Hello,

We sell daily-living aids and litter-picking gear, and we want a folding reacher grabber. It is for people who can't bend or climb, and for volunteers who clear paths. A squeeze of the hand shuts the jaws, and letting go opens them. Many users have weak hands, so shutting the empty jaws should take no more than 10 N at the fingers.

In use it should be at least 750 mm long. Folded, it should go into a 500 mm bag. It must hold both positions by itself and come free with a push of 15 N at most. Please keep it under 300 g.

The jaws should open to 85 mm at the tips for jars, yet pick up a sheet of paper. A firm 50 N squeeze should give at least 12 N at the tips, on thin things too. It should carry 0.75 kg held out level, and 0.3 kg when rolled on its side. A load that hangs 20 mm off centre must not turn the jaws. Nothing may give way under a 20 N pull along its length.

It will be used in rain and grit and rinsed under a tap. We expect 50,000 squeezes from it.

We plan on 200,000 a year, at no more than €4 each, packed, at our door. We make household goods: we have a press shop, plastics moulding (two-material work included), metal cutting, welding and assembly lines. Our regular suppliers cover castings, turned parts, extrusions, wire goods, fasteners, rubber, plating and painting.

Could you let us have a proposal?

Kind regards,
Purchasing, household aids

---

## What the load does to a long, light tool

The brief's 0.75 kg is about 7.5 N. With the lengths settled below, it sits some 395 mm ahead of the fold and 735 mm ahead of the place where the handle meets the barrel. That makes 3.0 N m at the fold and 5.5 N m at the handle's neck. The squeeze bends the neck the same way: 50 N at 45 mm below the trigger's pin adds about 2.3 N m. The neck and the fold therefore decide the structure, and the 300 g limit decides what it can be made of.

## Folding beats telescoping

A telescopic shaft that goes from 750 to 500 mm must take up 250 mm of whatever works the jaws, and give it back without slack. A hinge in the middle changes that length by only 11 mm, so I fold the shaft.

The hinge axis lies 10.5 mm above the shaft's centre line, and the front half folds up and back. A weight at the jaws then presses the two sockets together below the axis. Folding downward would put that weight on the lock in the opening direction.

## Square aluminium tubes

Both tubes are 13 mm square with a 1.2 mm wall, in 6063-T6. Where the rear tube leaves the handle it carries 7.5 × 616 = 4,600 N mm. With a section modulus near 174 mm³ that is about 26 MPa, far below the alloy's yield of at least 170 MPa. A round tube would rely on its fixings alone against twist; a square one is held by its shape. Steel of the same section would add about 120 g and break the mass limit.

## A rope through the fold

A push rod would need its own joint at the hinge, so a 1 mm stainless wire rope pulls the jaws. A textile cord that stretches by 1 % would lose about 5 mm, over a third of the 14 mm stroke. The wire rope is bought pre-stretched. When the tool folds, the rope wraps round the 6 mm hinge rivet and draws the jaws partly shut, which the stroke allows.

The trigger is a bell crank. Its mean lever on the rope is 23 mm, so a 50 N squeeze gives 50 × 45 / 23 = 98 N. The arm swings down out of the barrel and draws the rope over an acetal pulley of 7 mm pitch radius. A screw clamp at the trigger sets the rope's length after assembly.

## Two jaws that move together

One moving jaw of 94 mm would have to swing 55° to open 85 mm; two need 26° each. I use two, and give each 31.5°, which opens the tips to about 102 mm. The rope pulls an acetal slider, whose cross pin runs in a slot in each jaw's tail, so both jaws turn by the same angle.

With the jaws shut, the return spring takes 10.5 N of the 98 N. Each tail then gets about 46 N at 31 mm from its rivet, and the tips 46 × 31 / 90 = 16 N before friction. The jaws are glass-filled nylon, and soft TPE liners form the gripping faces right out to the tips.

## A lock that doesn't depend on tightness

With the tool turned upside down, the weight tries to fold it with 3.0 N m. A clamped friction joint of 12 mm mean radius, with friction of 0.3, would need 3,000 / (12 × 0.3) = 830 N of clamping, too much for a weak hand to set. Instead, a sprung pawl pushes two teeth into the front housing. With the tool upright, the rope runs 6.2 mm below the hinge axis and adds 0.6 N m to the weight's 3.0. The sockets share this load, but even if one 3.6 × 7 mm tooth took it all at its 12 mm radius, it would see 300 N, or 12 MPa in shear. A button pushes the teeth out by 3 mm. They lock again at 175°.

A wave washer, pressed down by 0.2 mm at 200 N/mm, holds the hinge faces together with 40 N.

## Stiffening the handle's neck

The handle is two ABS shells with 2.5 mm walls. The neck is 3.5 mm thick, of which the soft pad's recess takes 1 mm, and a rib ties the barrel's top to the handle's back. Tongues and screw bosses plug one half into the other, and a ferrule closes their nose round the tube, so that they also bend together when the tool lies on its side.

## What €4 and 200,000 a year choose

A die-cast zinc hinge would be stronger, but it needs trimming and coating and weighs nearly five times as much for the same volume. The cost aim settles it: the hinge housings are moulded in glass-filled nylon and leave the tool finished. This asks for draft, and for a side core in each socket. Small ribs in the sockets are crushed by the tube, so the sockets need no machining.

The shells are moulded with flat parting faces and cored bosses. Pads and liners are moulded straight onto their hard parts, which saves gluing. The pawl is glass-filled polyester, which takes up little water and so keeps its sliding fit. Both tubes come from one extrusion, sawn, drilled and anodised. The two springs are coiled from stainless wire.

Rivets, pins, the wave washer, the rope with its nipple, the clamp and its set screw are bought. One size of tapping screw serves in all six places.

## Building it round the rope

The rope goes through the slider first, followed by the drive pin and the return spring. Jaws, slider and front tube are laid in one head shell; the other closes it, and the screw and jaw rivets go in. The front housing is pressed on and riveted.

The rear tube is pressed into its housing and riveted. Lock spring and pawl go in, the rope is passed through, and the front half, washer, hinge rivet and button follow. The ferrule waits on the tube while tube, pulley block and trigger are laid in the right grip shell. The left shell closes the grip, the ferrule slides home and five screws go in. Last, with a 10 mm gauge between trigger tip and grip, the rope is drawn until the jaws shut, clamped and cut.

## Verdict on each target

**Size and mass.** Met: about 830 mm open, 437 mm folded and about 235 g.

**Finger force.** Met: at shut jaws, where the spring is strongest, 10.5 × 23 / 45 = 5.4 N, or about 6 N with friction.

**Opening and thin things.** Met: about 102 mm at the tips, which meet when shut.

**12 N pinch.** Met by calculation, with the fingers 45 mm from the pin; at 40 mm it can fall to 11.8 N, which misses. That stays open: a rope lever of 22 mm instead of 23 would lift it to about 12.4 N, for a few millimetres of opening. Thin things decide how the rope is set. If the trigger had only 6° left after the jaws shut, or 2.4 mm of rope, the parts would give more than that, and a sheet would get 9.6 to 11.4 N. A thing 3.5 mm thick stops the jaws 3.5 / 2 × 31 / 90 = 0.6 mm of rope earlier and gets its 12 N, so 2.4 + 0.6 = 3.0 mm is enough. More trigger swing would need a wider hand. The rope is therefore set 1 mm shorter, which shuts the jaws earlier in the same swing and leaves 8.5°, or 3.4 mm. The pinch on a sheet is still to be tested; if it falls short, the tips can spare another 17 mm of opening for a shorter rope.

**Locking and release.** Two locked positions: met. The 15 N push is to be tested: the spring needs 12.3 N at full press, which leaves 2.7 N for friction.

**0.75 kg held level.** To be tested at the neck, the most loaded place. The tool is springy: with 1 kg I expect the jaws to sag by about 100 mm, mostly from the grip.

**0.3 kg on its side.** To be tested. This is the weak direction: above about 1.2 N the hinge faces part slightly, and the tips give about 4 mm.

**Load 20 mm off centre.** Met by calculation at the hinge: it makes 0.15 N m, against about 0.6 N m from the washer's 40 N at the drum's 16 mm rim. The square seats hold the tubes. How far the jaws rock in their 0.2 mm of play at the fork is to be tested.

**20 N pull.** Met by calculation: under 4 MPa in a hollow 3.2 mm tube rivet, even if the press fit holds nothing, and under 1 MPa in the head's screw boss. To hold 20 N by friction alone, though, I expect to need a squeeze of 50 to 60 N. Whether a slip at 50 N counts as giving way is still to be asked of the buyer; if it does, the liners need a TPE with more friction.

**Rain, grit and 50,000 squeezes.** To be tested, above all the rope at the pulley and the steel pins, rivets and wave washer. The washer is only blackened, so it will rust and has to be changed to stainless steel.

**€4.** Not costed. Parts, tools, assembly, packing and freight have to be added up before release. The moulded hinge, the single tube section, the overmoulding and the standard fasteners serve it.

design.py (build123d, millimetres) builds the pieces and their assembly, and ends with product, the parts list, where each made piece names the folder of its shop programs. Its other words: bodies: what moves as one, the first standing still; joins: how the copies of a body hold; joints: a tree, each at 0 in the pose drawn; after: joints that move first; holds_by: the pair that keeps a setting, or hand, or load; flexible: thin and springy; stops: copies that meet at the end of a range; loops: pins that close a linkage; couples: gears, screws, belts and cables; followers: pushed along until they touch; springs: their two ends; cables: drawn only; order: each copy with the way it comes from, and how far; show: about six seconds of the product at work; stands: false if it is held, hung or bolted down; set: formed after fitting; along: threaded on before the wire is fixed; carries: the load of its use; yearly: how many are made in a year; spec: the ratings, loads, sizes and flows of such a product; turn: leaves its place by turning; aside: pushed off its place meanwhile. Part 1 of 2:

FILE: design.py
"""Folding reacher grabber: a trigger pulls a wire rope through two hinged tubes and shuts two sprung jaws."""
import math
from functools import cache
from itertools import accumulate

from build123d import *

# Pieces are drawn lying down: X along the shaft toward the grip, Y up, Z across to the left side.

DRAFT, PIN_DRAFT, SHUT_OFF = 1, 0.6, 3  # degrees: on walls, on pins and in seats, and where a mould's halves shut on each other
WALL, PLAY = 2, 0.2
ROUND_OVER = [(1 - (1 - k / 14) ** 2, (k / 14) ** 3) for k in range(15)]  # an edge: share of the height, share of the way from rim to flat side
PIN_D, RUN_D = 3, 3.2  # pins and rivets, and their running holes; a grooved pin grips in a hole of its own size
PIVOT_PIN_D, PIVOT_PIN_L, PIN_END_PLAY, DRIVE_PIN_L = 4, 16, 0.6, 12  # the end play takes the longest pin of ISO 2338
SCREW_D, SCREW_L, PILOT_D, BOSS_D, WELL_D = 2.9, 13, 2.3, 5.8, 6.2  # tapping screws, in from the right side

# Stainless wire rope 7 x 19, pre-stretched so that it keeps its set length, with a nipple at the slider and a screw clamp at the trigger
ROPE_D, ROPE_HOLE_D, ROPE_Y = 1, 1.3, 4.3  # from hinge to pulley it runs straight at this height, above the screw bosses
NIPPLE_D, NIPPLE_L, CLAMP_D, CLAMP_L, SET_SCREW_D, SET_SCREW_L = 4, 3, 5, 10, 3, 4

# Shaft, measured from the hinge
SHAFT_Z, HEAD_X, GRIP_X = 92, -324.5, 243
TUBE, TUBE_R = 13, 3
TUBE_WALL, TUBE_HOLE_D, BOSS_MEET = 1.2, 6, 5
SEAT_PLAY, SEAT_NIP = 0.1, 0.07  # a shell's seat is a little wider than the tube and a little shallower, so that the screws clamp it
TUBE_START, TUBE_RIVET_X, TUBE_RIVET_D, TUBE_RIVET_HOLE, SOCKET_RIVET_HOLE = 20, 35, 3.2, 3.3, 3.4

# Head, measured from the line through the jaw rivets
HEAD_EDGE = [(-10, 37.5), (2.5, 32.5), (13.5, 25.5), (24.5, 18.5), (34.5, 13.5), (45.5, 10.5), (60, 9.5), (90, 8.8), (128, 8.3)]
HEAD_L, HEAD_HALF, HEAD_ROUND = 127.5, 8.5, 5
PIVOT_Y, EAR_R, EAR_ANGLE = 24.5, 4.8, 42
JAW_RIVET_HEAD_D, JAW_RIVET_HEAD_H = 5.4, 0.9
CROTCH_X, CROTCH_R = -33.5, 37
GUIDE_X, SEAT_X, HEAD_TUBE_X = 36.5, 72, 92
HEAD_SCREW = (115, -2.2)  # its boss crosses the tube under the rope
BRACE, BRACE_Y = (4, 1.2), 7.9  # a rib behind the wall that stops the slider
PEGS, PEG_D, PEG_H, PEG_BOSS_D = [(36.5, -9), (74.5, -5.3)], 2.2, 2, 4.6  # set the shells to each other

# Jaw, measured from its rivet; rows are a point of the rim and a point of the flat side
JAW_EDGE = [(3.5, 7.5, 2.5, 5.5), (-6, 11, -7, 9), (-16, 14.5, -16.5, 12.5), (-26, 18, -26.5, 16), (-36, 19, -36, 17), (-46, 18, -45.5, 16),
            (-58, 15.5, -57, 13.5), (-72, 13.5, -71, 12), (-86, 12.5, -84, 11.5), (-94, 12, -90, 11), (-96.5, 9, -92, 9), (-93.5, 5, -90, 6),
            (-86, 3.5, -84, 4.5), (-72, 3.5, -71, 4.5), (-58, 5.5, -57, 6.5), (-46, 8, -46, 9), (-36, 9, -36, 10), (-26, 8, -25.5, 9),
            (-16, 5, -15.5, 6), (-4, -1, -3.5, -0.5)]
LINER_SEAT = [(-100, 9.5), (-86, 9.7), (-72, 10.5), (-58, 12.5), (-46, 14.8), (-36, 15.5), (-26, 14), (-19, 10.5), (-14, 3)]
JAW_SWELL = (0.015, 0)  # it narrows toward the tip
JAW_RIB, JAW_RIB_ANGLE, EYE_R, EYE_HALF = 3, 2.7, 4.6, 6.3
POCKET_TOP, POCKET_SLOPE, POCKET_L, POCKET_W = (-16, 11, 3.7), -20, 22, 3.6
SHOULDER_POCKET_Y, SHOULDER_POCKET = 4.9, (2.4, 10, 8)  # high, wide, deep
TAIL = [(-3.3, -2.5), (10.5, -23), (10.5, -37), (20.5, -37), (21.5, -21.5), (3.5, 2.5), (0, 2)]
TAIL_Z, TAIL_T, TAIL_R, SLOT_Y, SLOT_L = 1.9, 4.2, 4, -26.5, 12  # the slot is nearly 3 longer than shutting takes, for the jaws' flex

# Slider and return spring
SLIDER_REST, SLIDER_T, SLIDER_NOSE, SLIDER_L = 9.7, 3.4, 8, 66
ROD_Y, ROD_H, ROD_LEAD, SHOULDER_L, SHOULDER_H, NIPPLE_X = 1.5, 7.2, 1, 5, 11, 60
RETURN_SPRING = dict(wire=0.8, outer=10.2, active_coils=11, free_length=43)

# Hinge, measured from its axis
HINGE_Y, DRUM_R, DRUM_HALF, CUP_R = 10.5, 17, 13, 14.75
DRUM_ROUND, SEAM_CHAMFER = 1.5, 0.8
SOCKET_L, SOCKET_HALF, SOCKET_ROUND = 46, 8.75, 4.5
FOLD = 175  # where the pawl locks again, with the head just above the barrel
HEEL, HEEL_T = [(15.5, 0), (20.5, 0), (23.5, 6), (15.5, 6)], 3  # folded, it stands on the rear socket
BUTTON_R, BUTTON_Z, BUTTON_TRAVEL = 14.2, 13.3, 3
SOCKET_PLAY, CORE_L = 0.8, 12
CRUSH, CRUSH_W, CRUSH_PITCH, CRUSH_LEAD = 0.1, 1, 5.2, 2  # ribs that the tube crushes, so that it sits without rattle
CHANNEL, CHANNEL_W, CHAMBER_R, TROUGH, TROUGH_R = 1.3, 2.4, 10.6, 0.65, 8  # the rope's way through the drums
AXLE_D, AXLE_HEAD_D, AXLE_HEAD_H, AXLE_PLAY = 6, 12, 2, 0.15  # the steel rivet that the hinge turns on
WAVE_BORE, WAVE_D, WAVE_T, WAVE_FREE, WAVE_GAP = 6.4, 12, 0.2, 0.55, 0.35  # the wave washer under its head presses the drums together with 40 N
HUB_D, FLOOR_Z, WEB_Z, THRUST_D, THRUST_Z = 9.6, -10.7, 4, 14, 4.8
HOOD, HOOD_Z, CATCH_Z = (9, 13), 6.2, 4.2
PAWL_W, PAWL_R, PAWL_Z, PAWL_T, PAWL_HUB_R, PAWL_FLOOR = 7, 13.8, -1, 3.8, 8.8, 1.3
SLEEVE_D, SLEEVE_L = 12, 5.8
TOOTH_T, TOOTH_Z, NOTCH_PLAY, KEY_Y, KEY_Z, REAR_CUP_R = 3.6, 2.7, 0.1, 10.8, -0.5, 13.3
SKIRT_T, BUTTON_RIB_D, LEG, LEG_X, LEG_Z = 1.6, 1.4, (1.8, 6), 12.9, 4.5
PRONG_Y, PRONG_W, PRONG_T, BARB, PRONG_FLAT, RAMP = 11.2, 5, 1.2, 0.7, 2.2, 30
LOCK_SPRING = dict(wire=0.9, outer=14.2, active_coils=2, free_length=15.5)

# Grip, measured from the seam behind the ferrule; rows as for the jaw
GRIP_EDGE = [(0, -10, 0, -4.5), (30, -10, 30, -4.5), (60, -10, 60, -4.5), (77, -11, 81, -6.5), (86, -19, 91, -16.5), (93.5, -36, 101, -34),
             (102.5, -57, 112, -54), (110.5, -76, 120, -73), (114.5, -87.5, 123, -84), (121, -91.5, 126.5, -87), (135, -92, 136, -87.5),
             (155, -91, 150, -87.5), (166.5, -89, 156.5, -86), (169.5, -85, 158, -84.5), (166, -80.5, 156, -83), (159, -77, 149, -80.5),
             (153, -70.5, 142, -75), (144.5, -58, 131, -63), (128, -39, 114, -45), (112.5, -24, 101, -26), (106, -14, 95.5, -12),
             (108, -7.5, 96, -4.5), (114, -4, 97.5, -2), (117, 0, 98, -0.5), (113, 3.5, 96.5, 0.5), (102, 6, 90, 1.5), (82, 8.5, 75, 3),
             (57, 10, 55, 4.5), (28, 10.3, 28, 4.5), (0, 10, 0, 4.5)]
PAD_EDGE = [(122, 1), (105, -1), (93, -4), (88.5, -9), (92.5, -17), (103, -29), (114, -42), (122, -57), (130, -74), (139, -83.5), (150, -86.5), (162, -87), (175, -85)]
GRIP_HALF, GRIP_SWELL, GRIP_WALL, PAD_SUNK, PAD_PROUD = 10, (0, -0.03), 2.5, 1, 0.3
FERRULE_L, FERRULE, FERRULE_R, FERRULE_CHAMFER = 24, 20, 5.5, 0.5
SPIGOT, SPIGOT_R, SPIGOT_L, GRIP_TUBE_X = 16.2, 4.2, 21.5, 15
FERRULE_SCREW_X, FERRULE_SEAT, BARREL_SCREW_X, BARREL_SEAT = -11, 9.5, 8, 7.9  # both screws cross the tube
TONGUE_XS, TONGUE_Y, TONGUE, TONGUE_H = (-16, -7, 4, 11), 7.35, (4, 1.3), 2.5
GRIP_SCREWS, SCREW_Z, REGISTER_H = [(80, -0.5), (105.5, -41), (125, -81)], -5.5, 3
TRIGGER_AT, TRIGGER_BOSS_D = (63, -6), 8.8
TRIGGER_SLOT, SLOT_END_R = [(17.5, -20), (77, -20), (86.5, -11), (80, -4.5), (17.5, -4.5)], 3
NECK, NECK_RAMP = [(62, -1), (62, -35), (130, -35), (130, -1)], 20  # here the wall is thicker by the pad's recess
NECK_RIB_AT, NECK_RIB_ANGLE, NECK_RIB = (95, -6), -50, (44, 1.6)  # ties the barrel's top to the grip's back

# Pulley and the block that it hangs in, between the trigger's cheeks; measured from its axis
PULLEY_X, PULLEY_R, PULLEY_HALF, PITCH_R, PULLEY_PIN_L, PIN_GRIP = 29.5, 7.7, 2, 7, 8, 0.05
BLOCK, BLOCK_R, BLOCK_HALF, KEEPER_GAP = [(-4, 0), (4, 0), (7.3, 6), (7.3, 8), (5.5, 9.8), (-4, 9.8)], 4, 4.2, 0.4
LUG_AT, LUG, LUG_Z, LUG_WALL = (2.4, 7), (9, 3.6), 7.4, 1.7

# Trigger at rest, measured from its pivot; rows as for the jaw
ARM_L, ARM_Y, ARM_H, ARM_HALF, ARM_CORNER = 43.5, -4.8, 13.8, 6, 2
CHEEK_X, CHEEK_Y, CHEEK_T, ARM_END_T, ARM_LEAD = -27.5, 4.5, 3.3, 1.6, 0.6
HUB_R, HUB_HALF, HUB_RECESS_R, HUB_CORE_W = 4.8, 3.5, 5.3, 2.8
CLAMP_AT, CLAMP_LIP, CLAMP_WINDOW_D, NOTCH_X, NOTCH = (-23.5, 0), 0.9, 3.2, -26, (2, 1.8)
ROPE_ARM, ROPE_LEAVES = 23, 70  # the rope's mean lever, and its angle off the pulley
PULLEY_WINDOW, TAIL_WINDOW = (10.8, 4.8), (7, 1.6)  # in the arm's floor; the rope's tail keeps the clamp in place
BLADE_EDGE = [(-12, -3.5, -11, -2.5), (-4, -9.5, -2.5, -8.5), (-2, -19.5, 0, -19.5), (-5.5, -35.5, -3.5, -36), (-9.5, -52, -7.5, -52), (-12.5, -63.5, -10.7, -63),
              (-14.5, -70, -12.5, -68), (-13.5, -73.5, -12.2, -69.5), (-10.5, -71.5, -11.4, -68.5), (-7.3, -63, -8.6, -62.5), (-3.2, -52, -4.2, -51.5),
              (2, -37.5, 1, -37), (6.5, -21.5, 5.5, -21.5), (7, -9.5, 6, -9.5), (3.5, 0, 2.5, -1)]  # between root and tip
BLADE_POCKET = [(-4.2, -5.2), (-4.6, -6.2), (-1.8, -9), (0.6, -13), (0.4, -21), (-3.3, -36), (-7.2, -52), (-9.9, -61), (-8.7, -61), (-5.5, -52), (-0.2, -37), (4.3, -21), (4.8, -10), (3.8, -7), (-1, -6.6)]
BLADE_HALF, BLADE_WEB = 5.5, 2.4
SQUEEZED, SQUEEZE_LEFT = 13.5, 22  # degrees from rest as drawn, and on to shut jaws; 8.5 more are left for the parts' give

# Worked out from the above
PRONG = [(PRONG_Y - 0.15, BUTTON_Z - WALL), (PRONG_Y, TOOTH_Z), (PRONG_Y + PRONG_T, TOOTH_Z), (PRONG_Y + PRONG_T + BARB, CATCH_Z - 0.3),
         (PRONG_Y + PRONG_T + BARB, CATCH_Z), (PRONG_Y + PRONG_T, CATCH_Z), (PRONG_Y + PRONG_T, BUTTON_Z - WALL)]
ROPE_RATE = math.radians(ROPE_ARM)  # mm of rope a degree of trigger
BORE, BORE_R = TUBE - 2 * TUBE_WALL, TUBE_R - TUBE_WALL
TEETH = (90, 450 - FOLD)  # a fold apart, so that the upper notch holds one of them closely at either end
TOOTH_Y, SKIRT_Z, AXLE_Z = PAWL_R - TOOTH_T / 2, HOOD_Z + BUTTON_TRAVEL, THRUST_Z + WAVE_GAP
PULLEY_AT, PIVOT_HOLE_D = (PULLEY_X, ROPE_Y - PITCH_R), PIVOT_PIN_D + PLAY
LUG_IN_GRIP = Vector(PULLEY_AT) + Vector(LUG_AT)
SLIDER_X = SLIDER_REST + ROPE_RATE * SQUEEZED
SHOULDER_X = GUIDE_X - SLIDER_REST
SPRING_X = SLIDER_X + SHOULDER_X + SHOULDER_L
RETURN_SPRING["fitted_length"] = SEAT_X - SPRING_X
LOCK_SPRING["fitted_length"] = PAWL_Z - PAWL_FLOOR - FLOOR_Z
FRONT_TUBE = (-HEAD_X - HEAD_TUBE_X, [(-HEAD_X - HEAD_SCREW[0], -HEAD_SCREW[1])])  # far end and screw holes
REAR_TUBE = (GRIP_X + GRIP_TUBE_X, [(GRIP_X + FERRULE_SCREW_X, 0), (GRIP_X + BARREL_SCREW_X, 0)])
LEAN, PIN_LEAN, SHUT_LEAN = (math.tan(math.radians(angle)) for angle in (DRAFT, PIN_DRAFT, SHUT_OFF))
UP = (Align.CENTER, Align.CENTER, Align.MIN)
SUB = Mode.SUBTRACT


def half_body(runs, half, inset=0, swell=(0, 0)):
    """A flowing solid on Z = 0, from its rim up to its flat side. Each run of rows is a spline; lines join the runs, counter-clockwise."""
    rim, flat = ([Vector(row[k:k + 2]) for run in runs for row in run] for k in (0, 2))
    ways = [(b - a).normalized() for a, b in zip(rim[-1:] + rim, rim + rim[:1])]
    inward = [Vector(0, 0, 1).cross(a + b) / (1 + a.dot(b)) for a, b in zip(ways, ways[1:])]
    knots = [0, *accumulate((b - a).length ** 0.5 for a, b in zip(rim, rim[1:]))]
    ends = [0, *accumulate(map(len, runs))]
    sections = []
    for rise, share in ROUND_OVER:
        points = [(r + n * inset) * (1 - share) + f * share + n * rise * half * LEAN for r, f, n in zip(rim, flat, inward)]
        points = [Vector(p.X, p.Y, rise * (half - inset + p.dot(Vector(swell)))) for p in points]
        edges = []
        for a, b in zip(ends, ends[1:]):
            if b - a > 1:
                edges.append(Edge.make_spline(points[a:b], parameters=knots[a:b]))
            edges.append(Edge.make_line(points[b - 1], points[b % len(points)]))
        sections.append(Wire(edges))
    return Solid.make_loft(sections)


def symmetric(edge, rounding):
    """The two runs of a body that is symmetric about X, from its upper edge."""
    return [[(x, -y, x, rounding - y) for x, y in edge], [(x, y, x, y - rounding) for x, y in reversed(edge)]]


def both_sides(half):
    return half + half.mirror(Plane.XY)


def to_side(half, side):
    """Shells are drawn as left ones (side 1); a right one (side -1) is mirrored."""
    return half if side > 0 else half.mirror(Plane.XY)


def post(d, z0, z1, mode=Mode.ADD, draft=DRAFT):
    """A round post or pocket from z0 that narrows toward z1, at each current location."""
    with Locations(Location((0, 0, z0), (0 if z1 > z0 else 180, 0, 0))):
        Cone(d / 2, d / 2 - abs(z1 - z0) * math.tan(math.radians(draft)), abs(z1 - z0), align=UP, mode=mode)


def cored(d, mouth_z, floor_z):
    """A deep hole as a mould's pin leaves it: d at half its depth."""
    post(d + abs(floor_z - mouth_z) * PIN_LEAN, mouth_z, floor_z, SUB, PIN_DRAFT)


def hole(d, z0, z1):
    """A plain hole from z0 up to z1, at each current location."""
    with Locations((0, 0, z0)):
        Cylinder(d / 2, z1 - z0, align=UP, mode=SUB)


def square_half(size, radius, x0, x1, end_lean=LEAN):
    """Half of a round-cornered square bar along X, on Z = 0, with draft."""
    with BuildPart() as bar:
        with BuildSketch(Plane.YZ.offset(x0)) as section:
            Trapezoid(size, size / 2, 90 - DRAFT, align=(Align.CENTER, Align.MIN))
            fillet(section.vertices().group_by(Axis.Y)[-1], radius)
        extrude(amount=x1 - x0)
        for x, way in ((x0, 1), (x1, -1)):
            split(bisect_by=Plane((x, 0, 0), z_dir=(way, 0, -end_lean)))
    return bar.part


def tube_seat(x0, x1):
    """Takes the tube's seat out of a shell."""
    add(square_half(TUBE + SEAT_PLAY, TUBE_R, x0, x1).moved(Pos(Z=-SEAT_NIP)), mode=SUB)


def tube_bosses(side, *places):
    """Bosses that hold a tube by its cross holes: the left ones are long and take the screws, the right ones are short spigots."""
    with Locations(*places):
        post(BOSS_D, TUBE / 2 + 0.5, -BOSS_MEET * side)
        if side > 0:
            cored(PILOT_D, -BOSS_MEET, TUBE / 2 - PLAY)
        else:
            hole(RUN_D, BOSS_MEET, TUBE)


def coil(spring):
    with BuildPart() as part:
        Cylinder(spring["outer"] / 2, spring["fitted_length"], align=UP)
        hole(spring["outer"] - 2 * spring["wire"], 0, spring["fitted_length"])
    return part.part


# ---------------------------------------------------------------- head
@cache
def head_outside():
    """Half of the fork, solid."""
    ear_end, high = Vector(0, PIVOT_Y) + Vector(25, 0).rotate(Axis.Z, EAR_ANGLE), HEAD_HALF + 1
    with BuildPart() as mouth:
        with BuildSketch(Plane.XY.offset(high)):
            Polygon((CROTCH_X, -ear_end.Y), (ear_end.X, -ear_end.Y), (0, -PIVOT_Y), (CROTCH_X + 10, 0), (0, PIVOT_Y), ear_end, (CROTCH_X, ear_end.Y), align=None)
        extrude(amount=-high, taper=SHUT_OFF)
        with Locations((CROTCH_X, 0)):
            post(2 * CROTCH_R, high, 0, draft=SHUT_OFF)
        with Locations((0, PIVOT_Y), (0, -PIVOT_Y)):
            post(2 * EAR_R, 0, high, SUB, SHUT_OFF)
    with BuildPart() as fork:
        add(half_body(symmetric(HEAD_EDGE, HEAD_ROUND), HEAD_HALF))
        add(mouth.part, mode=SUB)
        split(bisect_by=Plane((HEAD_L, 0, 0), z_dir=(-1, 0, -SHUT_LEAN)))
    return fork.part


@cache
def make_head_shell(side):
    with BuildPart() as room:
        add(half_body(symmetric(HEAD_EDGE, HEAD_ROUND), HEAD_HALF, WALL))
        split(bisect_by=Plane((HEAD_TUBE_X - WALL, 0, 0), z_dir=(-1, 0, -LEAN)))
        with BuildSketch(Plane.XY.offset(HEAD_HALF)):  # cross walls guide the slider and seat its spring
            with Locations((GUIDE_X - WALL / 2, 0), (SEAT_X + WALL / 2, 0)):
                Rectangle(WALL, 4 * SHOULDER_H)
            with Locations((GUIDE_X, BRACE_Y)):
                Rectangle(*BRACE, align=(Align.MIN, Align.CENTER))
        extrude(amount=HEAD_HALF, dir=(0, 0, -1), taper=DRAFT, mode=SUB)
        with Locations(*PEGS):
            post(PEG_BOSS_D, HEAD_HALF, 0, SUB)
    with BuildPart() as shell:
        add(head_outside())
        add(room.part, mode=SUB)
        tube_seat(HEAD_TUBE_X - PLAY, HEAD_L + 1)
        add(square_half(BORE, BORE_R, HEAD_TUBE_X - 2 * WALL, HEAD_TUBE_X + 1), mode=SUB)
        for x, y, height in ((GUIDE_X, 0, SLIDER_NOSE), (SEAT_X, ROD_Y, ROD_H)):
            with Locations((x, y)):
                Box(3 * WALL, height + 2 * PLAY, SLIDER_T + 2 * PLAY, mode=SUB)
        tube_bosses(side, HEAD_SCREW)
        with Locations(*PEGS):
            if side > 0:
                post(PEG_D, 0, -PEG_H)
            else:
                post(PEG_D + PLAY, 0, PEG_H + 1, SUB)
        with Locations((0, PIVOT_Y), (0, -PIVOT_Y)):
            hole(RUN_D, 0, HEAD_HALF)
    return to_side(shell.part, side)


@cache
def jaw_outside():
    """The jaw and its liner as one solid."""
    return both_sides(half_body([JAW_EDGE, [(0, 0, 0, 0)]], HEAD_HALF, swell=JAW_SWELL))


@cache
def liner_room():
    """What the liner takes of it: all under the seat but a middle rib, and two pockets in the root."""
    with BuildSketch() as seat:
        with BuildLine():
            Spline(*LINER_SEAT)
            Polyline(LINER_SEAT[-1], (LINER_SEAT[-1][0], -30), (LINER_SEAT[0][0], -30), LINER_SEAT[0])
        make_face()
    with BuildPart() as room:
        extrude(seat.sketch.moved(Pos(Z=JAW_RIB / 2)), HEAD_HALF, dir=(0, 0, 1))
        with BuildSketch(Plane(POCKET_TOP, x_dir=Vector(1, 0).rotate(Axis.Z, POCKET_SLOPE), z_dir=Vector(0, 1).rotate(Axis.Z, POCKET_SLOPE))):
            Rectangle(POCKET_L, POCKET_W)
        with BuildSketch(Plane((POCKET_TOP[0], -30, POCKET_TOP[2]), x_dir=(1, 0, 0), z_dir=(0, 1, 0))):
            Rectangle(POCKET_L, POCKET_W + 1.2)
        loft()
        mirror(about=Plane.XY)
        extrude(seat.sketch.rotate(Axis((*LINER_SEAT[0], 0), (0, 0, 1)), -JAW_RIB_ANGLE), JAW_RIB / 2, dir=(0, 0, 1), both=True)
    return room.part


def shoulder_pocket():
    """Cores out the thick root above the eye."""
    with BuildPart() as pocket:
        with BuildSketch(Plane.YZ.offset(EAR_R)):
            with Locations((SHOULDER_POCKET_Y, 0)):
                Rectangle(*SHOULDER_POCKET[:2])
        extrude(amount=-SHOULDER_POCKET[2], taper=DRAFT)
    return pocket.part

@cache
def make_jaw():
    with BuildPart() as jaw:
        add(jaw_outside())
        add(liner_room(), mode=SUB)
        hole(2 * (EAR_R + PLAY), EYE_HALF, HEAD_HALF + 1)  # room for the fork's ears
        hole(2 * (EAR_R + PLAY), -HEAD_HALF - 1, -EYE_HALF)
        post(2 * EYE_R, 0, EYE_HALF)
        post(2 * EYE_R, 0, -EYE_HALF)
        with BuildSketch(Plane.XY.offset(TAIL_Z)) as tail:  # the tail lies to one side, so that the two jaws cross
            Polygon(*TAIL, align=None)
            fillet(tail.vertices().sort_by(Axis.Y)[:4], TAIL_R)
        extrude(amount=TAIL_T, taper=DRAFT)
        with BuildSketch(Plane.XY.offset(TAIL_Z + TAIL_T)):
            with Locations((SLIDER_X, SLOT_Y)):
                SlotCenterToCenter(SLOT_L, RUN_D + 0.1, rotation=90)
        extrude(amount=-TAIL_T, taper=PIN_DRAFT, mode=SUB)
        add(shoulder_pocket(), mode=SUB)
        cored(RUN_D, EYE_HALF, TAIL_Z)
        cored(RUN_D + 0.05, -EYE_HALF, TAIL_Z)
    return jaw.part


@cache
def make_jaw_liner():
    with BuildPart() as liner:
        add(jaw_outside())
        add(liner_room(), mode=Mode.INTERSECT)
    return liner.part


def rope_hole():
    """Through the end of the slider's rod."""
    with BuildPart() as pin:
        with BuildSketch(Plane.YZ.offset(NIPPLE_X)):
            with Locations((ROD_Y, 0)):
                Circle(ROPE_HOLE_D / 2)
        extrude(amount=SLIDER_L - NIPPLE_X)
    return pin.part


def make_slider():
    """The rope is drawn through the rod's end until its nipple lies in the slot."""
    with BuildPart() as slider:
        with BuildSketch() as outline:
            Circle(SLIDER_NOSE / 2)
            Rectangle(SHOULDER_X, SLIDER_NOSE, align=(Align.MIN, Align.CENTER))
            with Locations((SHOULDER_X, ROD_Y)):
                Rectangle(SHOULDER_L, SHOULDER_H, align=(Align.MIN, Align.CENTER))
                Rectangle(SLIDER_L - SHOULDER_X, ROD_H, align=(Align.MIN, Align.CENTER))
            chamfer(outline.vertices().group_by(Axis.X)[-1], ROD_LEAD)  # leads the rod into the tube's stop as the jaws shut
            Circle(PIN_D / 2, mode=SUB)
            with Locations((NIPPLE_X - NIPPLE_D / 2 - PLAY / 2, ROD_Y)):
                SlotCenterToCenter(NIPPLE_D, NIPPLE_D + PLAY, mode=SUB)
        extrude(amount=SLIDER_T / 2, both=True)
        add(rope_hole(), mode=SUB)
    return slider.part


# ---------------------------------------------------------------- shaft and hinge
def make_tube(end, screws):
    """Measured from the hinge. A rivet holds the hinge end, screw bosses the other."""
    with BuildPart() as tube:
        with BuildSketch(Plane.YZ.offset(TUBE_START)):
            RectangleRounded(TUBE, TUBE, TUBE_R)
            RectangleRounded(BORE, BORE, BORE_R, mode=SUB)
        extrude(amount=end - TUBE_START)
        with Locations(*screws):
            hole(TUBE_HOLE_D, -TUBE, TUBE)
        with Locations((TUBE_RIVET_X, 0)):
            hole(TUBE_RIVET_HOLE, -TUBE, 0)
    return tube.part


@cache
def socket_core():
    """The hollow of a hinge socket: the tube's seat with eight crush ribs, a lighter room up to the drum, and the rope's way in."""
    crest, foot = (TUBE - CRUSH) / 2, TUBE / 2 + SOCKET_PLAY
    with BuildPart() as ribs:
        with BuildSketch(Plane.XY.offset((CRUSH_PITCH - CRUSH_W) / 2)):
            Polygon((-SOCKET_L, foot), (CRUSH_LEAD - SOCKET_L, crest), (-TUBE_START, crest), (-TUBE_START, foot), align=None)
        extrude(amount=CRUSH_W)
        mirror(about=Plane.XY)
    with BuildPart() as core:
        with BuildSketch(Plane.YZ.offset(-SOCKET_L)):
            with Locations((-HINGE_Y, 0)):
                RectangleRounded(TUBE + SOCKET_PLAY, TUBE + SOCKET_PLAY, TUBE_R + PLAY)
        extrude(amount=SOCKET_L - TUBE_START, taper=DRAFT / 2)
        with Locations(*[Location((0, -HINGE_Y), (angle, 0, 0)) for angle in range(0, 360, 90)]):
            add(ribs.part, mode=SUB)
        with BuildSketch(Plane.YZ.offset(-TUBE_START)):
            with Locations((-HINGE_Y, 0)):
                RectangleRounded(BORE, BORE, BORE_R)
        extrude(amount=CORE_L, taper=DRAFT)
        hole(2 * (DRUM_R + WALL + PLAY), -TUBE, 2 * CHANNEL)
        hole(2 * DRUM_R, 0, TUBE)
        with BuildSketch(Plane.YZ.offset(-TUBE_START)):
            with Locations((ROPE_Y - HINGE_Y, 0)):
                Rectangle(CHANNEL_W, 2 * CHANNEL)
        extrude(amount=TUBE_START - REAR_CUP_R, taper=PIN_DRAFT)
    return core.part


@cache
def housing_blank():
    """Drum and socket, as both hinge housings have them: the drum on +Z, the socket toward -X. The drums' faces bear on each other."""
    socket = both_sides(half_body(symmetric([(-SOCKET_L, SOCKET_HALF), (0, SOCKET_HALF)], SOCKET_ROUND), SOCKET_HALF))
    rope_y = ROPE_Y - HINGE_Y
    with BuildPart() as drum:
        post(2 * DRUM_R, 0, DRUM_HALF)
        fillet(drum.edges().sort_by(Axis.Z)[-1], DRUM_ROUND)
        chamfer(drum.edges().sort_by(Axis.Z)[0], SEAM_CHAMFER)
    with BuildPart() as blank:
        add(socket.moved(Pos(Y=-HINGE_Y)))
        post(2 * DRUM_R + 0.9, -SOCKET_HALF - 1, 0, SUB)  # the other drum turns here
        add(drum.part)
        add(socket_core(), mode=SUB)
        with BuildSketch():  # the rope's groove widens toward the axle, which the rope wraps in folding
            Polygon((-CUP_R, rope_y - CHANNEL_W / 2), (0, rope_y - CHANNEL_W / 2), (0, -AXLE_D / 2), (-CUP_R, rope_y + CHANNEL_W / 2), align=None)
        extrude(amount=CHANNEL, mode=SUB)
        with Locations(Location((0, rope_y, TROUGH - TROUGH_R), (0, 90, 0))):  # lets the rope run straight, and lifts it into the other drum's groove in folding
            Cylinder(TROUGH_R, DRUM_R, align=UP, mode=SUB)
    return blank.part


def at_teeth(radius, angles=TEETH):
    return Locations(*[Rot(Z=angle) * Pos(radius, 0) for angle in angles])


@cache
def make_front_housing():
    with BuildPart() as recess:  # for the button, with a pocket for each leg, a hood over each notch and a seat for the wave washer
        post(2 * CUP_R, DRUM_HALF, LEG_Z - BUTTON_TRAVEL, draft=PIN_DRAFT)
        with BuildSketch():
            Circle(DRUM_R)
            with PolarLocations(LEG_X - LEG[0] / 2 - 2 * PLAY, 2):
                Rectangle(DRUM_R, LEG[1] + 2 * PLAY, align=(Align.MIN, Align.CENTER), mode=SUB)
        extrude(amount=WEB_Z, mode=SUB)
        with BuildSketch(Plane.XY.offset(WEB_Z)):
            with PolarLocations(CUP_R - WALL, 2, 90):
                Rectangle(*HOOD)
        extrude(amount=HOOD_Z - WEB_Z, mode=SUB)
        hole(THRUST_D, WEB_Z, THRUST_Z)
    with BuildPart() as housing:
        add(housing_blank())
        with BuildSketch():
            with Locations(Rot(Z=FOLD) * Pos(0, SOCKET_HALF - HINGE_Y)):
                Polygon(*HEEL, align=None)
        extrude(amount=HEEL_T)
        add(recess.part, mode=SUB)
        hole(2 * CHAMBER_R, 0, CHANNEL)  # the rope wraps round the axle in here
        hole(AXLE_D + AXLE_PLAY, 0, THRUST_Z)
        with BuildSketch():  # the lower notch is wide, to take either tooth
            with at_teeth(TOOTH_Y, (*TEETH, TEETH[0] + FOLD)):
                Rectangle(TOOTH_T + 1, PAWL_W + NOTCH_PLAY)
        extrude(amount=CATCH_Z, taper=PIN_DRAFT, mode=SUB)
        with PolarLocations(PRONG_Y + (PRONG_T - BARB + 0.1) / 2, 2, 90):  # the prongs bend inward to pass these slots
            Box(PRONG_T + BARB + 0.3, PRONG_W + 2 * PLAY, HOOD_Z, align=UP, mode=SUB)
        with Locations((-TUBE_RIVET_X, -HINGE_Y)):
            hole(SOCKET_RIVET_HOLE, -TUBE, 0)
    return housing.part


@cache
def make_rear_housing():
    with BuildPart() as cup:  # hollow but for two slotted keys that take the pawl's load
        post(2 * REAR_CUP_R, 0, FLOOR_Z)
        with BuildSketch(Plane.XY.offset(FLOOR_Z)):
            with PolarLocations(KEY_Y, 2, 90):
                Rectangle(CUP_R, 2 * CUP_R, align=(Align.MIN, Align.CENTER))
        extrude(amount=KEY_Z - FLOOR_Z, taper=PIN_DRAFT, mode=SUB)
        with BuildSketch():
            with at_teeth(TOOTH_Y):
                Rectangle(TOOTH_T + 3 * PLAY, PAWL_W + PLAY)
        extrude(amount=FLOOR_Z, taper=PIN_DRAFT)
    with BuildPart() as housing:
        add(housing_blank().rotate(Axis.Y, 180))
        add(cup.part, mode=SUB)
        post(HUB_D, FLOOR_Z, PAWL_Z, draft=PIN_DRAFT)  # holds the axle and guides the pawl
        cored(AXLE_D + PLAY, -DRUM_HALF, PAWL_Z)
        with Locations((TUBE_RIVET_X, -HINGE_Y)):
            hole(SOCKET_RIVET_HOLE, -TUBE, 0)
    return housing.part


def make_pawl():
    """A sleeve on the hub keeps it square, so that both teeth go in together."""
    with BuildPart() as pawl:
        post(2 * PAWL_HUB_R, PAWL_Z, PAWL_Z - PAWL_T)
        with BuildSketch(Plane.XY.offset(PAWL_Z)):
            with at_teeth(PAWL_R - PAWL_W / 2):
                Rectangle(PAWL_W, PAWL_W)
        extrude(amount=-PAWL_T, taper=PIN_DRAFT)
        with BuildSketch(Plane.XY.offset(PAWL_Z)):
            with at_teeth(TOOTH_Y):
                Rectangle(TOOTH_T, PAWL_W)
        extrude(amount=TOOTH_Z - PAWL_Z, taper=PIN_DRAFT)
        hole(LOCK_SPRING["outer"] + 3 * PLAY, PAWL_Z - PAWL_T, PAWL_Z - PAWL_FLOOR)
        post(SLEEVE_D, PAWL_Z - PAWL_FLOOR, PAWL_Z - SLEEVE_L)
        cored(HUB_D + PLAY / 2, PAWL_Z - SLEEVE_L, PAWL_Z)
        chamfer(pawl.edges().group_by(Axis.Z)[0].sort_by(SortBy.RADIUS)[0], 0.3)
    return pawl.part


def make_button():
    under, rib_x = BUTTON_Z - WALL, CUP_R - PLAY - BUTTON_RIB_D / 2
    with BuildPart() as prongs:  # two barbed prongs push the pawl and keep the button in; their ramps ride over the teeth
        with BuildSketch(Plane.YZ):
            Polygon(*PRONG, align=None)
            mirror(about=Plane.YZ)
        extrude(amount=PRONG_W / 2, both=True)
        for way in (1, -1):
            split(bisect_by=Plane((way * PRONG_FLAT / 2, 0, TOOTH_Z), z_dir=Vector(0, 0, 1).rotate(Axis.Y, -way * RAMP)))
    with BuildPart() as button:
        post(2 * BUTTON_R, SKIRT_Z, BUTTON_Z)
        fillet(button.edges().sort_by(Axis.Z)[-1], 1)
        with PolarLocations(rib_x, 6):  # ribs guide it in the drum
            post(BUTTON_RIB_D, SKIRT_Z, BUTTON_Z - 1.1, draft=PIN_DRAFT)
        hole(2 * (BUTTON_R - SKIRT_T), SKIRT_Z, under)
        with Locations((0, 0, SKIRT_Z)):  # the skirt is notched beside the prongs
            Box(PRONG_W + WALL, 2 * CUP_R, under - SKIRT_Z, align=UP, mode=SUB)
        with BuildSketch(Plane.XY.offset(under)):  # legs fore and aft keep it level and bottom with the skirt
            with PolarLocations(LEG_X, 2):
                Rectangle(*LEG)
        extrude(amount=LEG_Z - under, taper=PIN_DRAFT)
        with PolarLocations(rib_x, 2):
            post(BUTTON_RIB_D, SKIRT_Z, LEG_Z, draft=PIN_DRAFT)
        add(prongs.part)
    return button.part


# ---------------------------------------------------------------- grip
@cache
def grip_body(inset):
    return half_body([GRIP_EDGE], GRIP_HALF, inset, GRIP_SWELL)


@cache
def pad_zone():
    with BuildPart() as zone:
        with BuildSketch():
            with BuildLine():
                Spline(*PAD_EDGE)
                Polyline(PAD_EDGE[-1], (PAD_EDGE[-1][0], PAD_EDGE[0][1]), PAD_EDGE[0])
            make_face()
        extrude(amount=2 * GRIP_HALF, dir=(0, 0, 1))
    return zone.part


@cache
def grip_outside():
    """Half of the grip, solid, with the pad's recess and the spigot for the ferrule."""
    with BuildPart() as grip:
        add(grip_body(0))
        add(pad_zone() - grip_body(PAD_SUNK), mode=SUB)
        add(square_half(SPIGOT, SPIGOT_R, -SPIGOT_L, 1, SHUT_LEAN))
    return grip.part


@cache
def make_grip_shell(side):
    top = GRIP_HALF + 3
    with BuildPart() as neck:  # all that the jaws hold bends the grip here: a full wall under the pad, and a rib across the hollow tail
        with BuildSketch(Plane.XY.offset(GRIP_HALF)):
            Polygon(*NECK, align=None)
        extrude(amount=-GRIP_HALF, taper=NECK_RAMP)
        add(grip_body(GRIP_WALL + PAD_SUNK), mode=SUB)
        with BuildSketch(Plane.XY.offset(GRIP_HALF)):
            with Locations(NECK_RIB_AT):
                Rectangle(*NECK_RIB, rotation=NECK_RIB_ANGLE)
        extrude(amount=-GRIP_HALF, taper=PIN_DRAFT)
    with BuildPart() as slot:  # for the trigger; its end is rounded into the side wall
        with BuildSketch():
            Polygon(*TRIGGER_SLOT, align=None)
        extrude(amount=ARM_HALF + PLAY, taper=DRAFT)
        fillet(slot.edges().group_by(Axis.Z)[-1].sort_by(Axis.X)[-2], SLOT_END_R)
    with BuildPart() as room:
        add(grip_body(GRIP_WALL))
        add(neck.part, mode=SUB)
        add(slot.part)
        split(bisect_by=Plane((GRIP_TUBE_X + WALL, 0, 0), z_dir=(1, 0, -LEAN)))
        with Locations(*GRIP_SCREWS):
            post(BOSS_D + 0.6 if side > 0 else WELL_D + 2 * WALL, top, 0, SUB)
        with BuildSketch(Plane.XY.offset(top)):  # holds a lug of the pulley block, and stops the trigger at rest
            with Locations(LUG_IN_GRIP):
                SlotOverall(*(size + 2 * LUG_WALL for size in LUG))
        extrude(amount=BLOCK_HALF + PLAY - top, taper=DRAFT, mode=SUB)
        with Locations(TRIGGER_AT):
            post(TRIGGER_BOSS_D, top, HUB_HALF + PLAY, SUB)
    with BuildPart() as shell:
        add(grip_outside())
        add(room.part, mode=SUB)
        tube_seat(-SPIGOT_L - 1, GRIP_TUBE_X + PLAY)
        add(square_half(BORE, BORE_R, 0, GRIP_TUBE_X + 2 * WALL), mode=SUB)
        tube_bosses(side, (FERRULE_SCREW_X, 0), (BARREL_SCREW_X, 0))
        with Locations(TRIGGER_AT):
            cored(PIVOT_HOLE_D, 0, (PIVOT_PIN_L + PIN_END_PLAY) / 2)
        with BuildSketch(Plane.XY.offset(BLOCK_HALF)):
            with Locations(LUG_IN_GRIP):
                SlotOverall(*(size + PLAY for size in LUG))
        extrude(amount=LUG_Z + PLAY - BLOCK_HALF, taper=DRAFT, mode=SUB)
        # Tongues above and below the tube, and the left screw bosses, plug into the right shell: the halves bend sideways as one
        with BuildSketch():
            with Locations(*[(x, y) for x in TONGUE_XS for y in (TONGUE_Y, -TONGUE_Y)]):
                Rectangle(*(TONGUE if side > 0 else (TONGUE[0] + PLAY, TONGUE[1] + 1)))
        if side > 0:
            extrude(amount=-TONGUE_H, taper=SHUT_OFF)
            with Locations(*GRIP_SCREWS):
                post(BOSS_D, 0, -REGISTER_H)
                cored(PILOT_D, -REGISTER_H, SCREW_L + SCREW_Z + 0.7)
        else:
            extrude(amount=TONGUE_H + PLAY, taper=SHUT_OFF, mode=SUB)
            with Locations(*GRIP_SCREWS):
                post(BOSS_D + 2 * PLAY, 0, REGISTER_H, SUB)
                cored(RUN_D, 0, -SCREW_Z)
                post(WELL_D + PLAY, top, -SCREW_Z, SUB)
            with Locations((BARREL_SCREW_X, 0)):
                post(WELL_D, top, BARREL_SEAT, SUB)
    return to_side(shell.part, side)


@cache
def make_grip_pad(side):
    with BuildPart() as pad:
        add(grip_body(-PAD_PROUD))
        add(pad_zone(), mode=Mode.INTERSECT)
        add(grip_body(PAD_SUNK), mode=SUB)
    return to_side(pad.part, side)


def make_ferrule():
    """Holds the noses of the grip shells together round the tube. Drawn along Z, from its open end."""
    with BuildPart() as ferrule:
        with BuildSketch():
            RectangleRounded(FERRULE, FERRULE, FERRULE_R)
        extrude(amount=FERRULE_L, taper=PIN_DRAFT)
        fillet(ferrule.edges().group_by(Axis.Z)[-1], 1)
        chamfer(ferrule.edges().group_by(Axis.Z)[0], FERRULE_CHAMFER)
        with BuildSketch():
            RectangleRounded(SPIGOT + 3 * PLAY, SPIGOT + 3 * PLAY, SPIGOT_R + PLAY)
        extrude(amount=FERRULE_L - WALL, taper=PIN_DRAFT, mode=SUB)
        with BuildSketch(Plane.XY.offset(FERRULE_L)):
            RectangleRounded(TUBE + PLAY, TUBE + PLAY, TUBE_R)
        extrude(amount=-WALL, mode=SUB)
        with Locations(Location((0, 0, -FERRULE_SCREW_X), (0, -90, 0))):
            hole(RUN_D, 0, FERRULE)
            hole(WELL_D, FERRULE_SEAT, FERRULE)
    return ferrule.part


@cache
def trigger_channel():
    """The arm is open on top: the pulley block lies between its cheeks, which are thicker behind it, at the rope clamp."""
    with BuildPart() as channel:
        with BuildSketch(Plane.XZ.offset(-ARM_Y - ARM_H)):
            with Locations((ARM_END_T - ARM_L, 0)):
                Rectangle(ARM_L - ARM_END_T + CHEEK_X, 2 * (BLOCK_HALF + 2 * PLAY), align=(Align.MIN, Align.CENTER))
                Rectangle(ARM_L - ARM_END_T - HUB_RECESS_R - WALL, 2 * (ARM_HALF - CHEEK_T), align=(Align.MIN, Align.CENTER))
                Rectangle(ARM_L - ARM_END_T - PIVOT_HOLE_D / 2 - WALL, HUB_CORE_W, align=(Align.MIN, Align.CENTER))
        extrude(amount=ARM_H - WALL, taper=DRAFT)
        with BuildSketch(Plane.XZ.offset(-ARM_Y - WALL)):
            for x, window in ((PULLEY_X - TRIGGER_AT[0], PULLEY_WINDOW), (CLAMP_AT[0], TAIL_WINDOW)):
                with Locations((x, 0)):
                    Rectangle(*window)
        extrude(amount=WALL, taper=SHUT_OFF)
    return channel.part

@cache
def make_trigger():
    """A bell crank: as the fingers draw the blade back, the arm swings down out of the barrel and draws the rope over the pulley."""
    top = ARM_Y + ARM_H
    with BuildPart() as trigger:
        with BuildSketch() as arm:
            Polygon((-ARM_L, ARM_Y), (HUB_R, ARM_Y), (HUB_R, CHEEK_Y), (CHEEK_X, CHEEK_Y), (ARM_CORNER - ARM_L, top), (-ARM_L, top - ARM_CORNER), align=None)
            fillet(arm.vertices().group_by(Axis.X)[-1], HUB_R - 0.6)
            with Locations((NOTCH_X, ARM_Y)):
                Rectangle(*NOTCH, mode=SUB)
        extrude(amount=ARM_HALF, taper=DRAFT)
        chamfer(trigger.edges().group_by(Axis.Z)[-1].sort_by(Axis.Y)[-2], ARM_LEAD)  # leads the arm back into the barrel
        add(half_body([BLADE_EDGE], BLADE_HALF))
        with BuildSketch(Plane.XY.offset(ARM_HALF)):  # cored out from both sides
            Polygon(*BLADE_POCKET, align=None)
        extrude(amount=BLADE_WEB / 2 - ARM_HALF, taper=DRAFT, mode=SUB)
        with BuildSketch(Plane.XY.offset(HUB_HALF)):  # room for the shells' bosses
            Circle(HUB_RECESS_R)
            Rectangle(2 * HUB_RECESS_R, ARM_H, align=(Align.CENTER, Align.MIN))
        extrude(amount=ARM_HALF, mode=SUB)
        mirror(about=Plane.XY)
        add(trigger_channel(), mode=SUB)
        hole(PIVOT_HOLE_D, -ARM_HALF, ARM_HALF)
        with Locations(CLAMP_AT):  # the rope clamp goes in from the right, up to a lip, and swivels with the rope
            hole(CLAMP_D + PLAY, -ARM_HALF, ARM_HALF - CLAMP_LIP)
            hole(CLAMP_WINDOW_D, 0, ARM_HALF)
    return trigger.part


def make_pulley():
    root = PITCH_R - ROPE_D / 2
    with BuildPart() as pulley:
        with BuildSketch(Plane.XZ):
            with BuildLine():
                ThreePointArc((PITCH_R, -ROPE_HOLE_D / 2), (root, 0), (PITCH_R, ROPE_HOLE_D / 2))
                for way in (1, -1):
                    Polyline([(r, way * z) for r, z in ((PITCH_R, ROPE_HOLE_D / 2), (PULLEY_R, 0.8), (PULLEY_R, PULLEY_HALF - 0.25), (RUN_D / 2, PULLEY_HALF), (RUN_D / 2, 0))])
            make_face()
        revolve()
    return pulley.part


@cache
def block_slot():
    """Room for the pulley. Its roof follows the flanges so closely that a slack rope can't leave the groove."""
    r = PULLEY_R + KEEPER_GAP
    with BuildPart() as slot:
        with BuildSketch(Plane.XZ.offset(r)):
            Rectangle(2 * r - PLAY, 2 * PULLEY_HALF + 3 * PLAY)
        extrude(amount=-2 * r - 1, taper=PIN_DRAFT)
        with BuildSketch():
            Circle(r)
            Rectangle(r, r, align=(Align.MAX, Align.MIN))
            Rectangle(2 * r, r, align=(Align.CENTER, Align.MAX))
        extrude(amount=BLOCK_HALF, both=True, mode=Mode.INTERSECT)
    return slot.part


def make_pulley_block():
    with BuildPart() as block:
        with BuildSketch():
            Circle(BLOCK_R)
            Polygon(*BLOCK, align=None)
        extrude(amount=BLOCK_HALF, taper=DRAFT)
        with BuildSketch(Plane.XY.offset(BLOCK_HALF)):
            with Locations(LUG_AT):
                SlotOverall(*LUG)
        extrude(amount=LUG_Z - BLOCK_HALF, taper=DRAFT)
        mirror(about=Plane.XY)
        add(block_slot(), mode=SUB)
        hole(PIN_D - PIN_GRIP, -BLOCK_HALF, BLOCK_HALF)
    return block.part


# ---------------------------------------------------------------- bought parts
def make_pin(d, length):
    with BuildPart() as pin:
        Cylinder(d / 2, length, align=UP)
        chamfer(pin.edges().filter_by(GeomType.CIRCLE), d / 10)
    return pin.part


def make_screw():
    with BuildPart() as screw:
        with BuildSketch(Plane.XZ):
            Polygon((0, -SCREW_L), (0.3, -SCREW_L), (SCREW_D / 2, 2.3 - SCREW_L), (SCREW_D / 2, 0), (2.75, 0), (2.75, 1.4), (1.8, 2.4), (0, 2.4), align=None)
        revolve()
        with Locations((0, 0, 2.4)):
            Box(3, 0.7, 2.6, mode=SUB)
            Box(0.7, 3, 2.6, mode=SUB)
    return screw.part


def make_rivet(d, grip, head_d, head_h, domed):
    """Semi-tubular: its end is rolled to a stop, so that the shank doesn't swell and the joint stays free."""
    rolled = [(d * r, d * z - grip) for r, z in ((0.5, 0), (0.8, 0), (0.77, -0.23), (0.47, -0.27), (0.33, 0), (0, 0.23))]
    with BuildPart() as rivet:
        with BuildSketch(Plane.XZ):
            with BuildLine():
                if domed:
                    TangentArc((0, head_h), (head_d / 2, 0), tangent=(1, 0))
                else:
                    Polyline((0, head_h), (head_d / 2, head_h), (head_d / 2, 0))
                Polyline((head_d / 2, 0), (d / 2, 0), *rolled, (0, head_h))
            make_face()
        revolve()
    return rivet.part


def make_tube_rivet():
    grip, r = SOCKET_HALF - TUBE / 2 + TUBE_WALL, TUBE_RIVET_D / 2
    with BuildPart() as rivet:
        with BuildSketch(Plane.XZ):
            Polygon((0.9, 1), (2.2, 0.8), (3.2, 0), (r, 0), (r, -grip), (2.2, -grip), (2.2, -grip - 1.2), (r, -grip - 2.5), (0.9, -grip - 2.5), align=None)
        revolve()
    return rivet.part


def make_wave_washer():
    with BuildPart() as washer:
        Cylinder(WAVE_D / 2, WAVE_GAP, align=UP)
        hole(WAVE_BORE, 0, WAVE_GAP)
    return washer.part


def make_rope_clamp():
    """A screw nipple: the set screw pinches the rope in the cross hole, while a blade in the slot holds it from turning."""
    with BuildPart() as clamp:
        Cylinder(CLAMP_D / 2, CLAMP_L)
        hole(SET_SCREW_D, -CLAMP_L / 2, ROPE_D / 2)
        Cylinder(ROPE_HOLE_D / 2, CLAMP_D, rotation=(90, 0, 0), mode=SUB)
        with Locations((0, 0, CLAMP_L / 2)):
            Box(0.6, CLAMP_D, 2, mode=SUB)
    return clamp.part


def make_set_screw():
    with BuildPart() as screw:
        Cylinder(SET_SCREW_D / 2, SET_SCREW_L, align=(Align.CENTER, Align.CENTER, Align.MAX))
        chamfer(screw.edges().sort_by(Axis.Z)[0], 0.35)
        with BuildSketch():
            RegularPolygon(0.75, 6, major_radius=False)
        extrude(amount=-1.5, mode=SUB)
    return screw.part


# ---------------------------------------------------------------- assembly
SHAFT = Location((0, 0, SHAFT_Z), (90, 0, 0))
HEAD, HINGE, GRIP = SHAFT * Pos(HEAD_X, 0), SHAFT * Pos(0, HINGE_Y), SHAFT * Pos(GRIP_X, 0)
UPPER_JAW, LOWER_JAW = HEAD * Pos(0, PIVOT_Y), HEAD * Pos(0, -PIVOT_Y) * Rot(X=180)
SLIDER, TRIGGER, PULLEY = HEAD * Pos(SLIDER_X, 0), GRIP * Pos(*TRIGGER_AT) * Rot(Z=SQUEEZED), GRIP * Pos(*PULLEY_AT)
CLAMP, FROM_RIGHT = TRIGGER * Pos(*CLAMP_AT) * Rot(Z=90 - ROPE_LEAVES - SQUEEZED), Rot(X=180)

if __name__ == "__main__":
    screw, tube_rivet = make_screw(), make_tube_rivet()
    jaw_rivet = make_rivet(PIN_D, 2 * HEAD_HALF, JAW_RIVET_HEAD_D, JAW_RIVET_HEAD_H, domed=True)
    assembly = Compound(children=[
        GRIP * make_grip_shell(1),  # Left grip shell-1
        GRIP * make_grip_shell(-1),  # Right grip shell-1
        GRIP * make_grip_pad(1),  # Left grip pad-1
        GRIP * make_grip_pad(-1),  # Right grip pad-1
        GRIP * Rot(Y=-90) * make_ferrule(),  # Ferrule-1
        TRIGGER * make_trigger(),  # Trigger-1
        PULLEY * make_pulley(),  # Pulley-1
        PULLEY * make_pulley_block(),  # Pulley block-1
        SHAFT * make_tube(*REAR_TUBE),  # Rear tube-1
        SHAFT * Rot(Z=180) * make_tube(*FRONT_TUBE),  # Front tube-1
        HINGE * make_rear_housing(),  # Rear housing-1
        HINGE * make_front_housing(),  # Front housing-1
        HINGE * make_pawl(),  # Pawl-1
        HINGE * make_button(),  # Button-1
        HINGE * Pos(Z=FLOOR_Z) * coil(LOCK_SPRING),  # Lock spring-1
        HINGE * Pos(Z=THRUST_Z) * make_wave_washer(),  # Wave washer-1
        HINGE * Pos(Z=AXLE_Z) * make_rivet(AXLE_D, AXLE_Z + DRUM_HALF, AXLE_HEAD_D, AXLE_HEAD_H, domed=False),  # Hinge rivet-1
        HEAD * make_head_shell(1),  # Left head shell-1
        HEAD * make_head_shell(-1),  # Right head shell-1
        *[place * make_jaw() for place in (UPPER_JAW, LOWER_JAW)],  # Jaw
        *[place * make_jaw_liner() for place in (UPPER_JAW, LOWER_JAW)],  # Jaw liner
        *[HEAD * Pos(0, y, HEAD_HALF) * jaw_rivet for y in (PIVOT_Y, -PIVOT_Y)],  # Jaw rivet
        SLIDER * make_slider(),  # Slider-1
        HEAD * Pos(SPRING_X, ROD_Y) * Rot(Y=90) * coil(RETURN_SPRING),  # Return spring-1
        SLIDER * Pos(Z=-DRIVE_PIN_L / 2) * make_pin(PIN_D, DRIVE_PIN_L),  # Drive pin-1
        SLIDER * Pos(NIPPLE_X, ROD_Y, -NIPPLE_L / 2) * make_pin(NIPPLE_D, NIPPLE_L),  # Rope nipple-1
        CLAMP * make_rope_clamp(),  # Rope clamp-1
        CLAMP * Pos(Z=-SET_SCREW_L - ROPE_D / 2) * FROM_RIGHT * make_set_screw(),  # Set screw-1
        TRIGGER * Pos(Z=-PIVOT_PIN_L / 2) * make_pin(PIVOT_PIN_D, PIVOT_PIN_L),  # Pivot pin-1
        PULLEY * Pos(Z=-PULLEY_PIN_L / 2) * make_pin(PIN_D, PULLEY_PIN_L),  # Pulley pin-1
        *[SHAFT * Pos(x, 0, -SOCKET_HALF) * FROM_RIGHT * tube_rivet for x in (-TUBE_RIVET_X, TUBE_RIVET_X)],  # Tube rivet
        HEAD * Pos(*HEAD_SCREW, -HEAD_HALF) * FROM_RIGHT * screw,  # Screw-1
        GRIP * Pos(FERRULE_SCREW_X, 0, -FERRULE_SEAT) * FROM_RIGHT * screw,  # Screw-2
        GRIP * Pos(BARREL_SCREW_X, 0, -BARREL_SEAT) * FROM_RIGHT * screw,  # Screw-3
        *[GRIP * Pos(x, y, SCREW_Z) * FROM_RIGHT * screw for x, y in GRIP_SCREWS],  # Screw
    ])


def at(place, x=0, y=0, z=0):
    """A point of a placed piece, in the product's frame."""
    return list((place * Pos(x, y, z)).position)


def made(folder, material, finish):
    return {"folder": folder, "material": material, "finish": finish}


ACROSS = [0, -1, 0]
LEFT, RIGHT, FRONT, REAR, ABOVE, BELOW = [0, -1, 0], [0, 1, 0], [-1, 0, 0], [1, 0, 0], [0, 0, 1], [0, 0, -1]
OFF_PULLEY = list(Vector(REAR).rotate(Axis.Y, ROPE_LEAVES))
FERRULE_FORWARD = {"Ferrule-1": [-FERRULE_L, 0, 0]}  # it waits on the tube until the grip is shut
BLACK, BLUE = "#121214 plastic", "#152c5e plastic"

product = {
    "name": "Folding reacher grabber",
    "yearly": 200000,
    "stands": False,
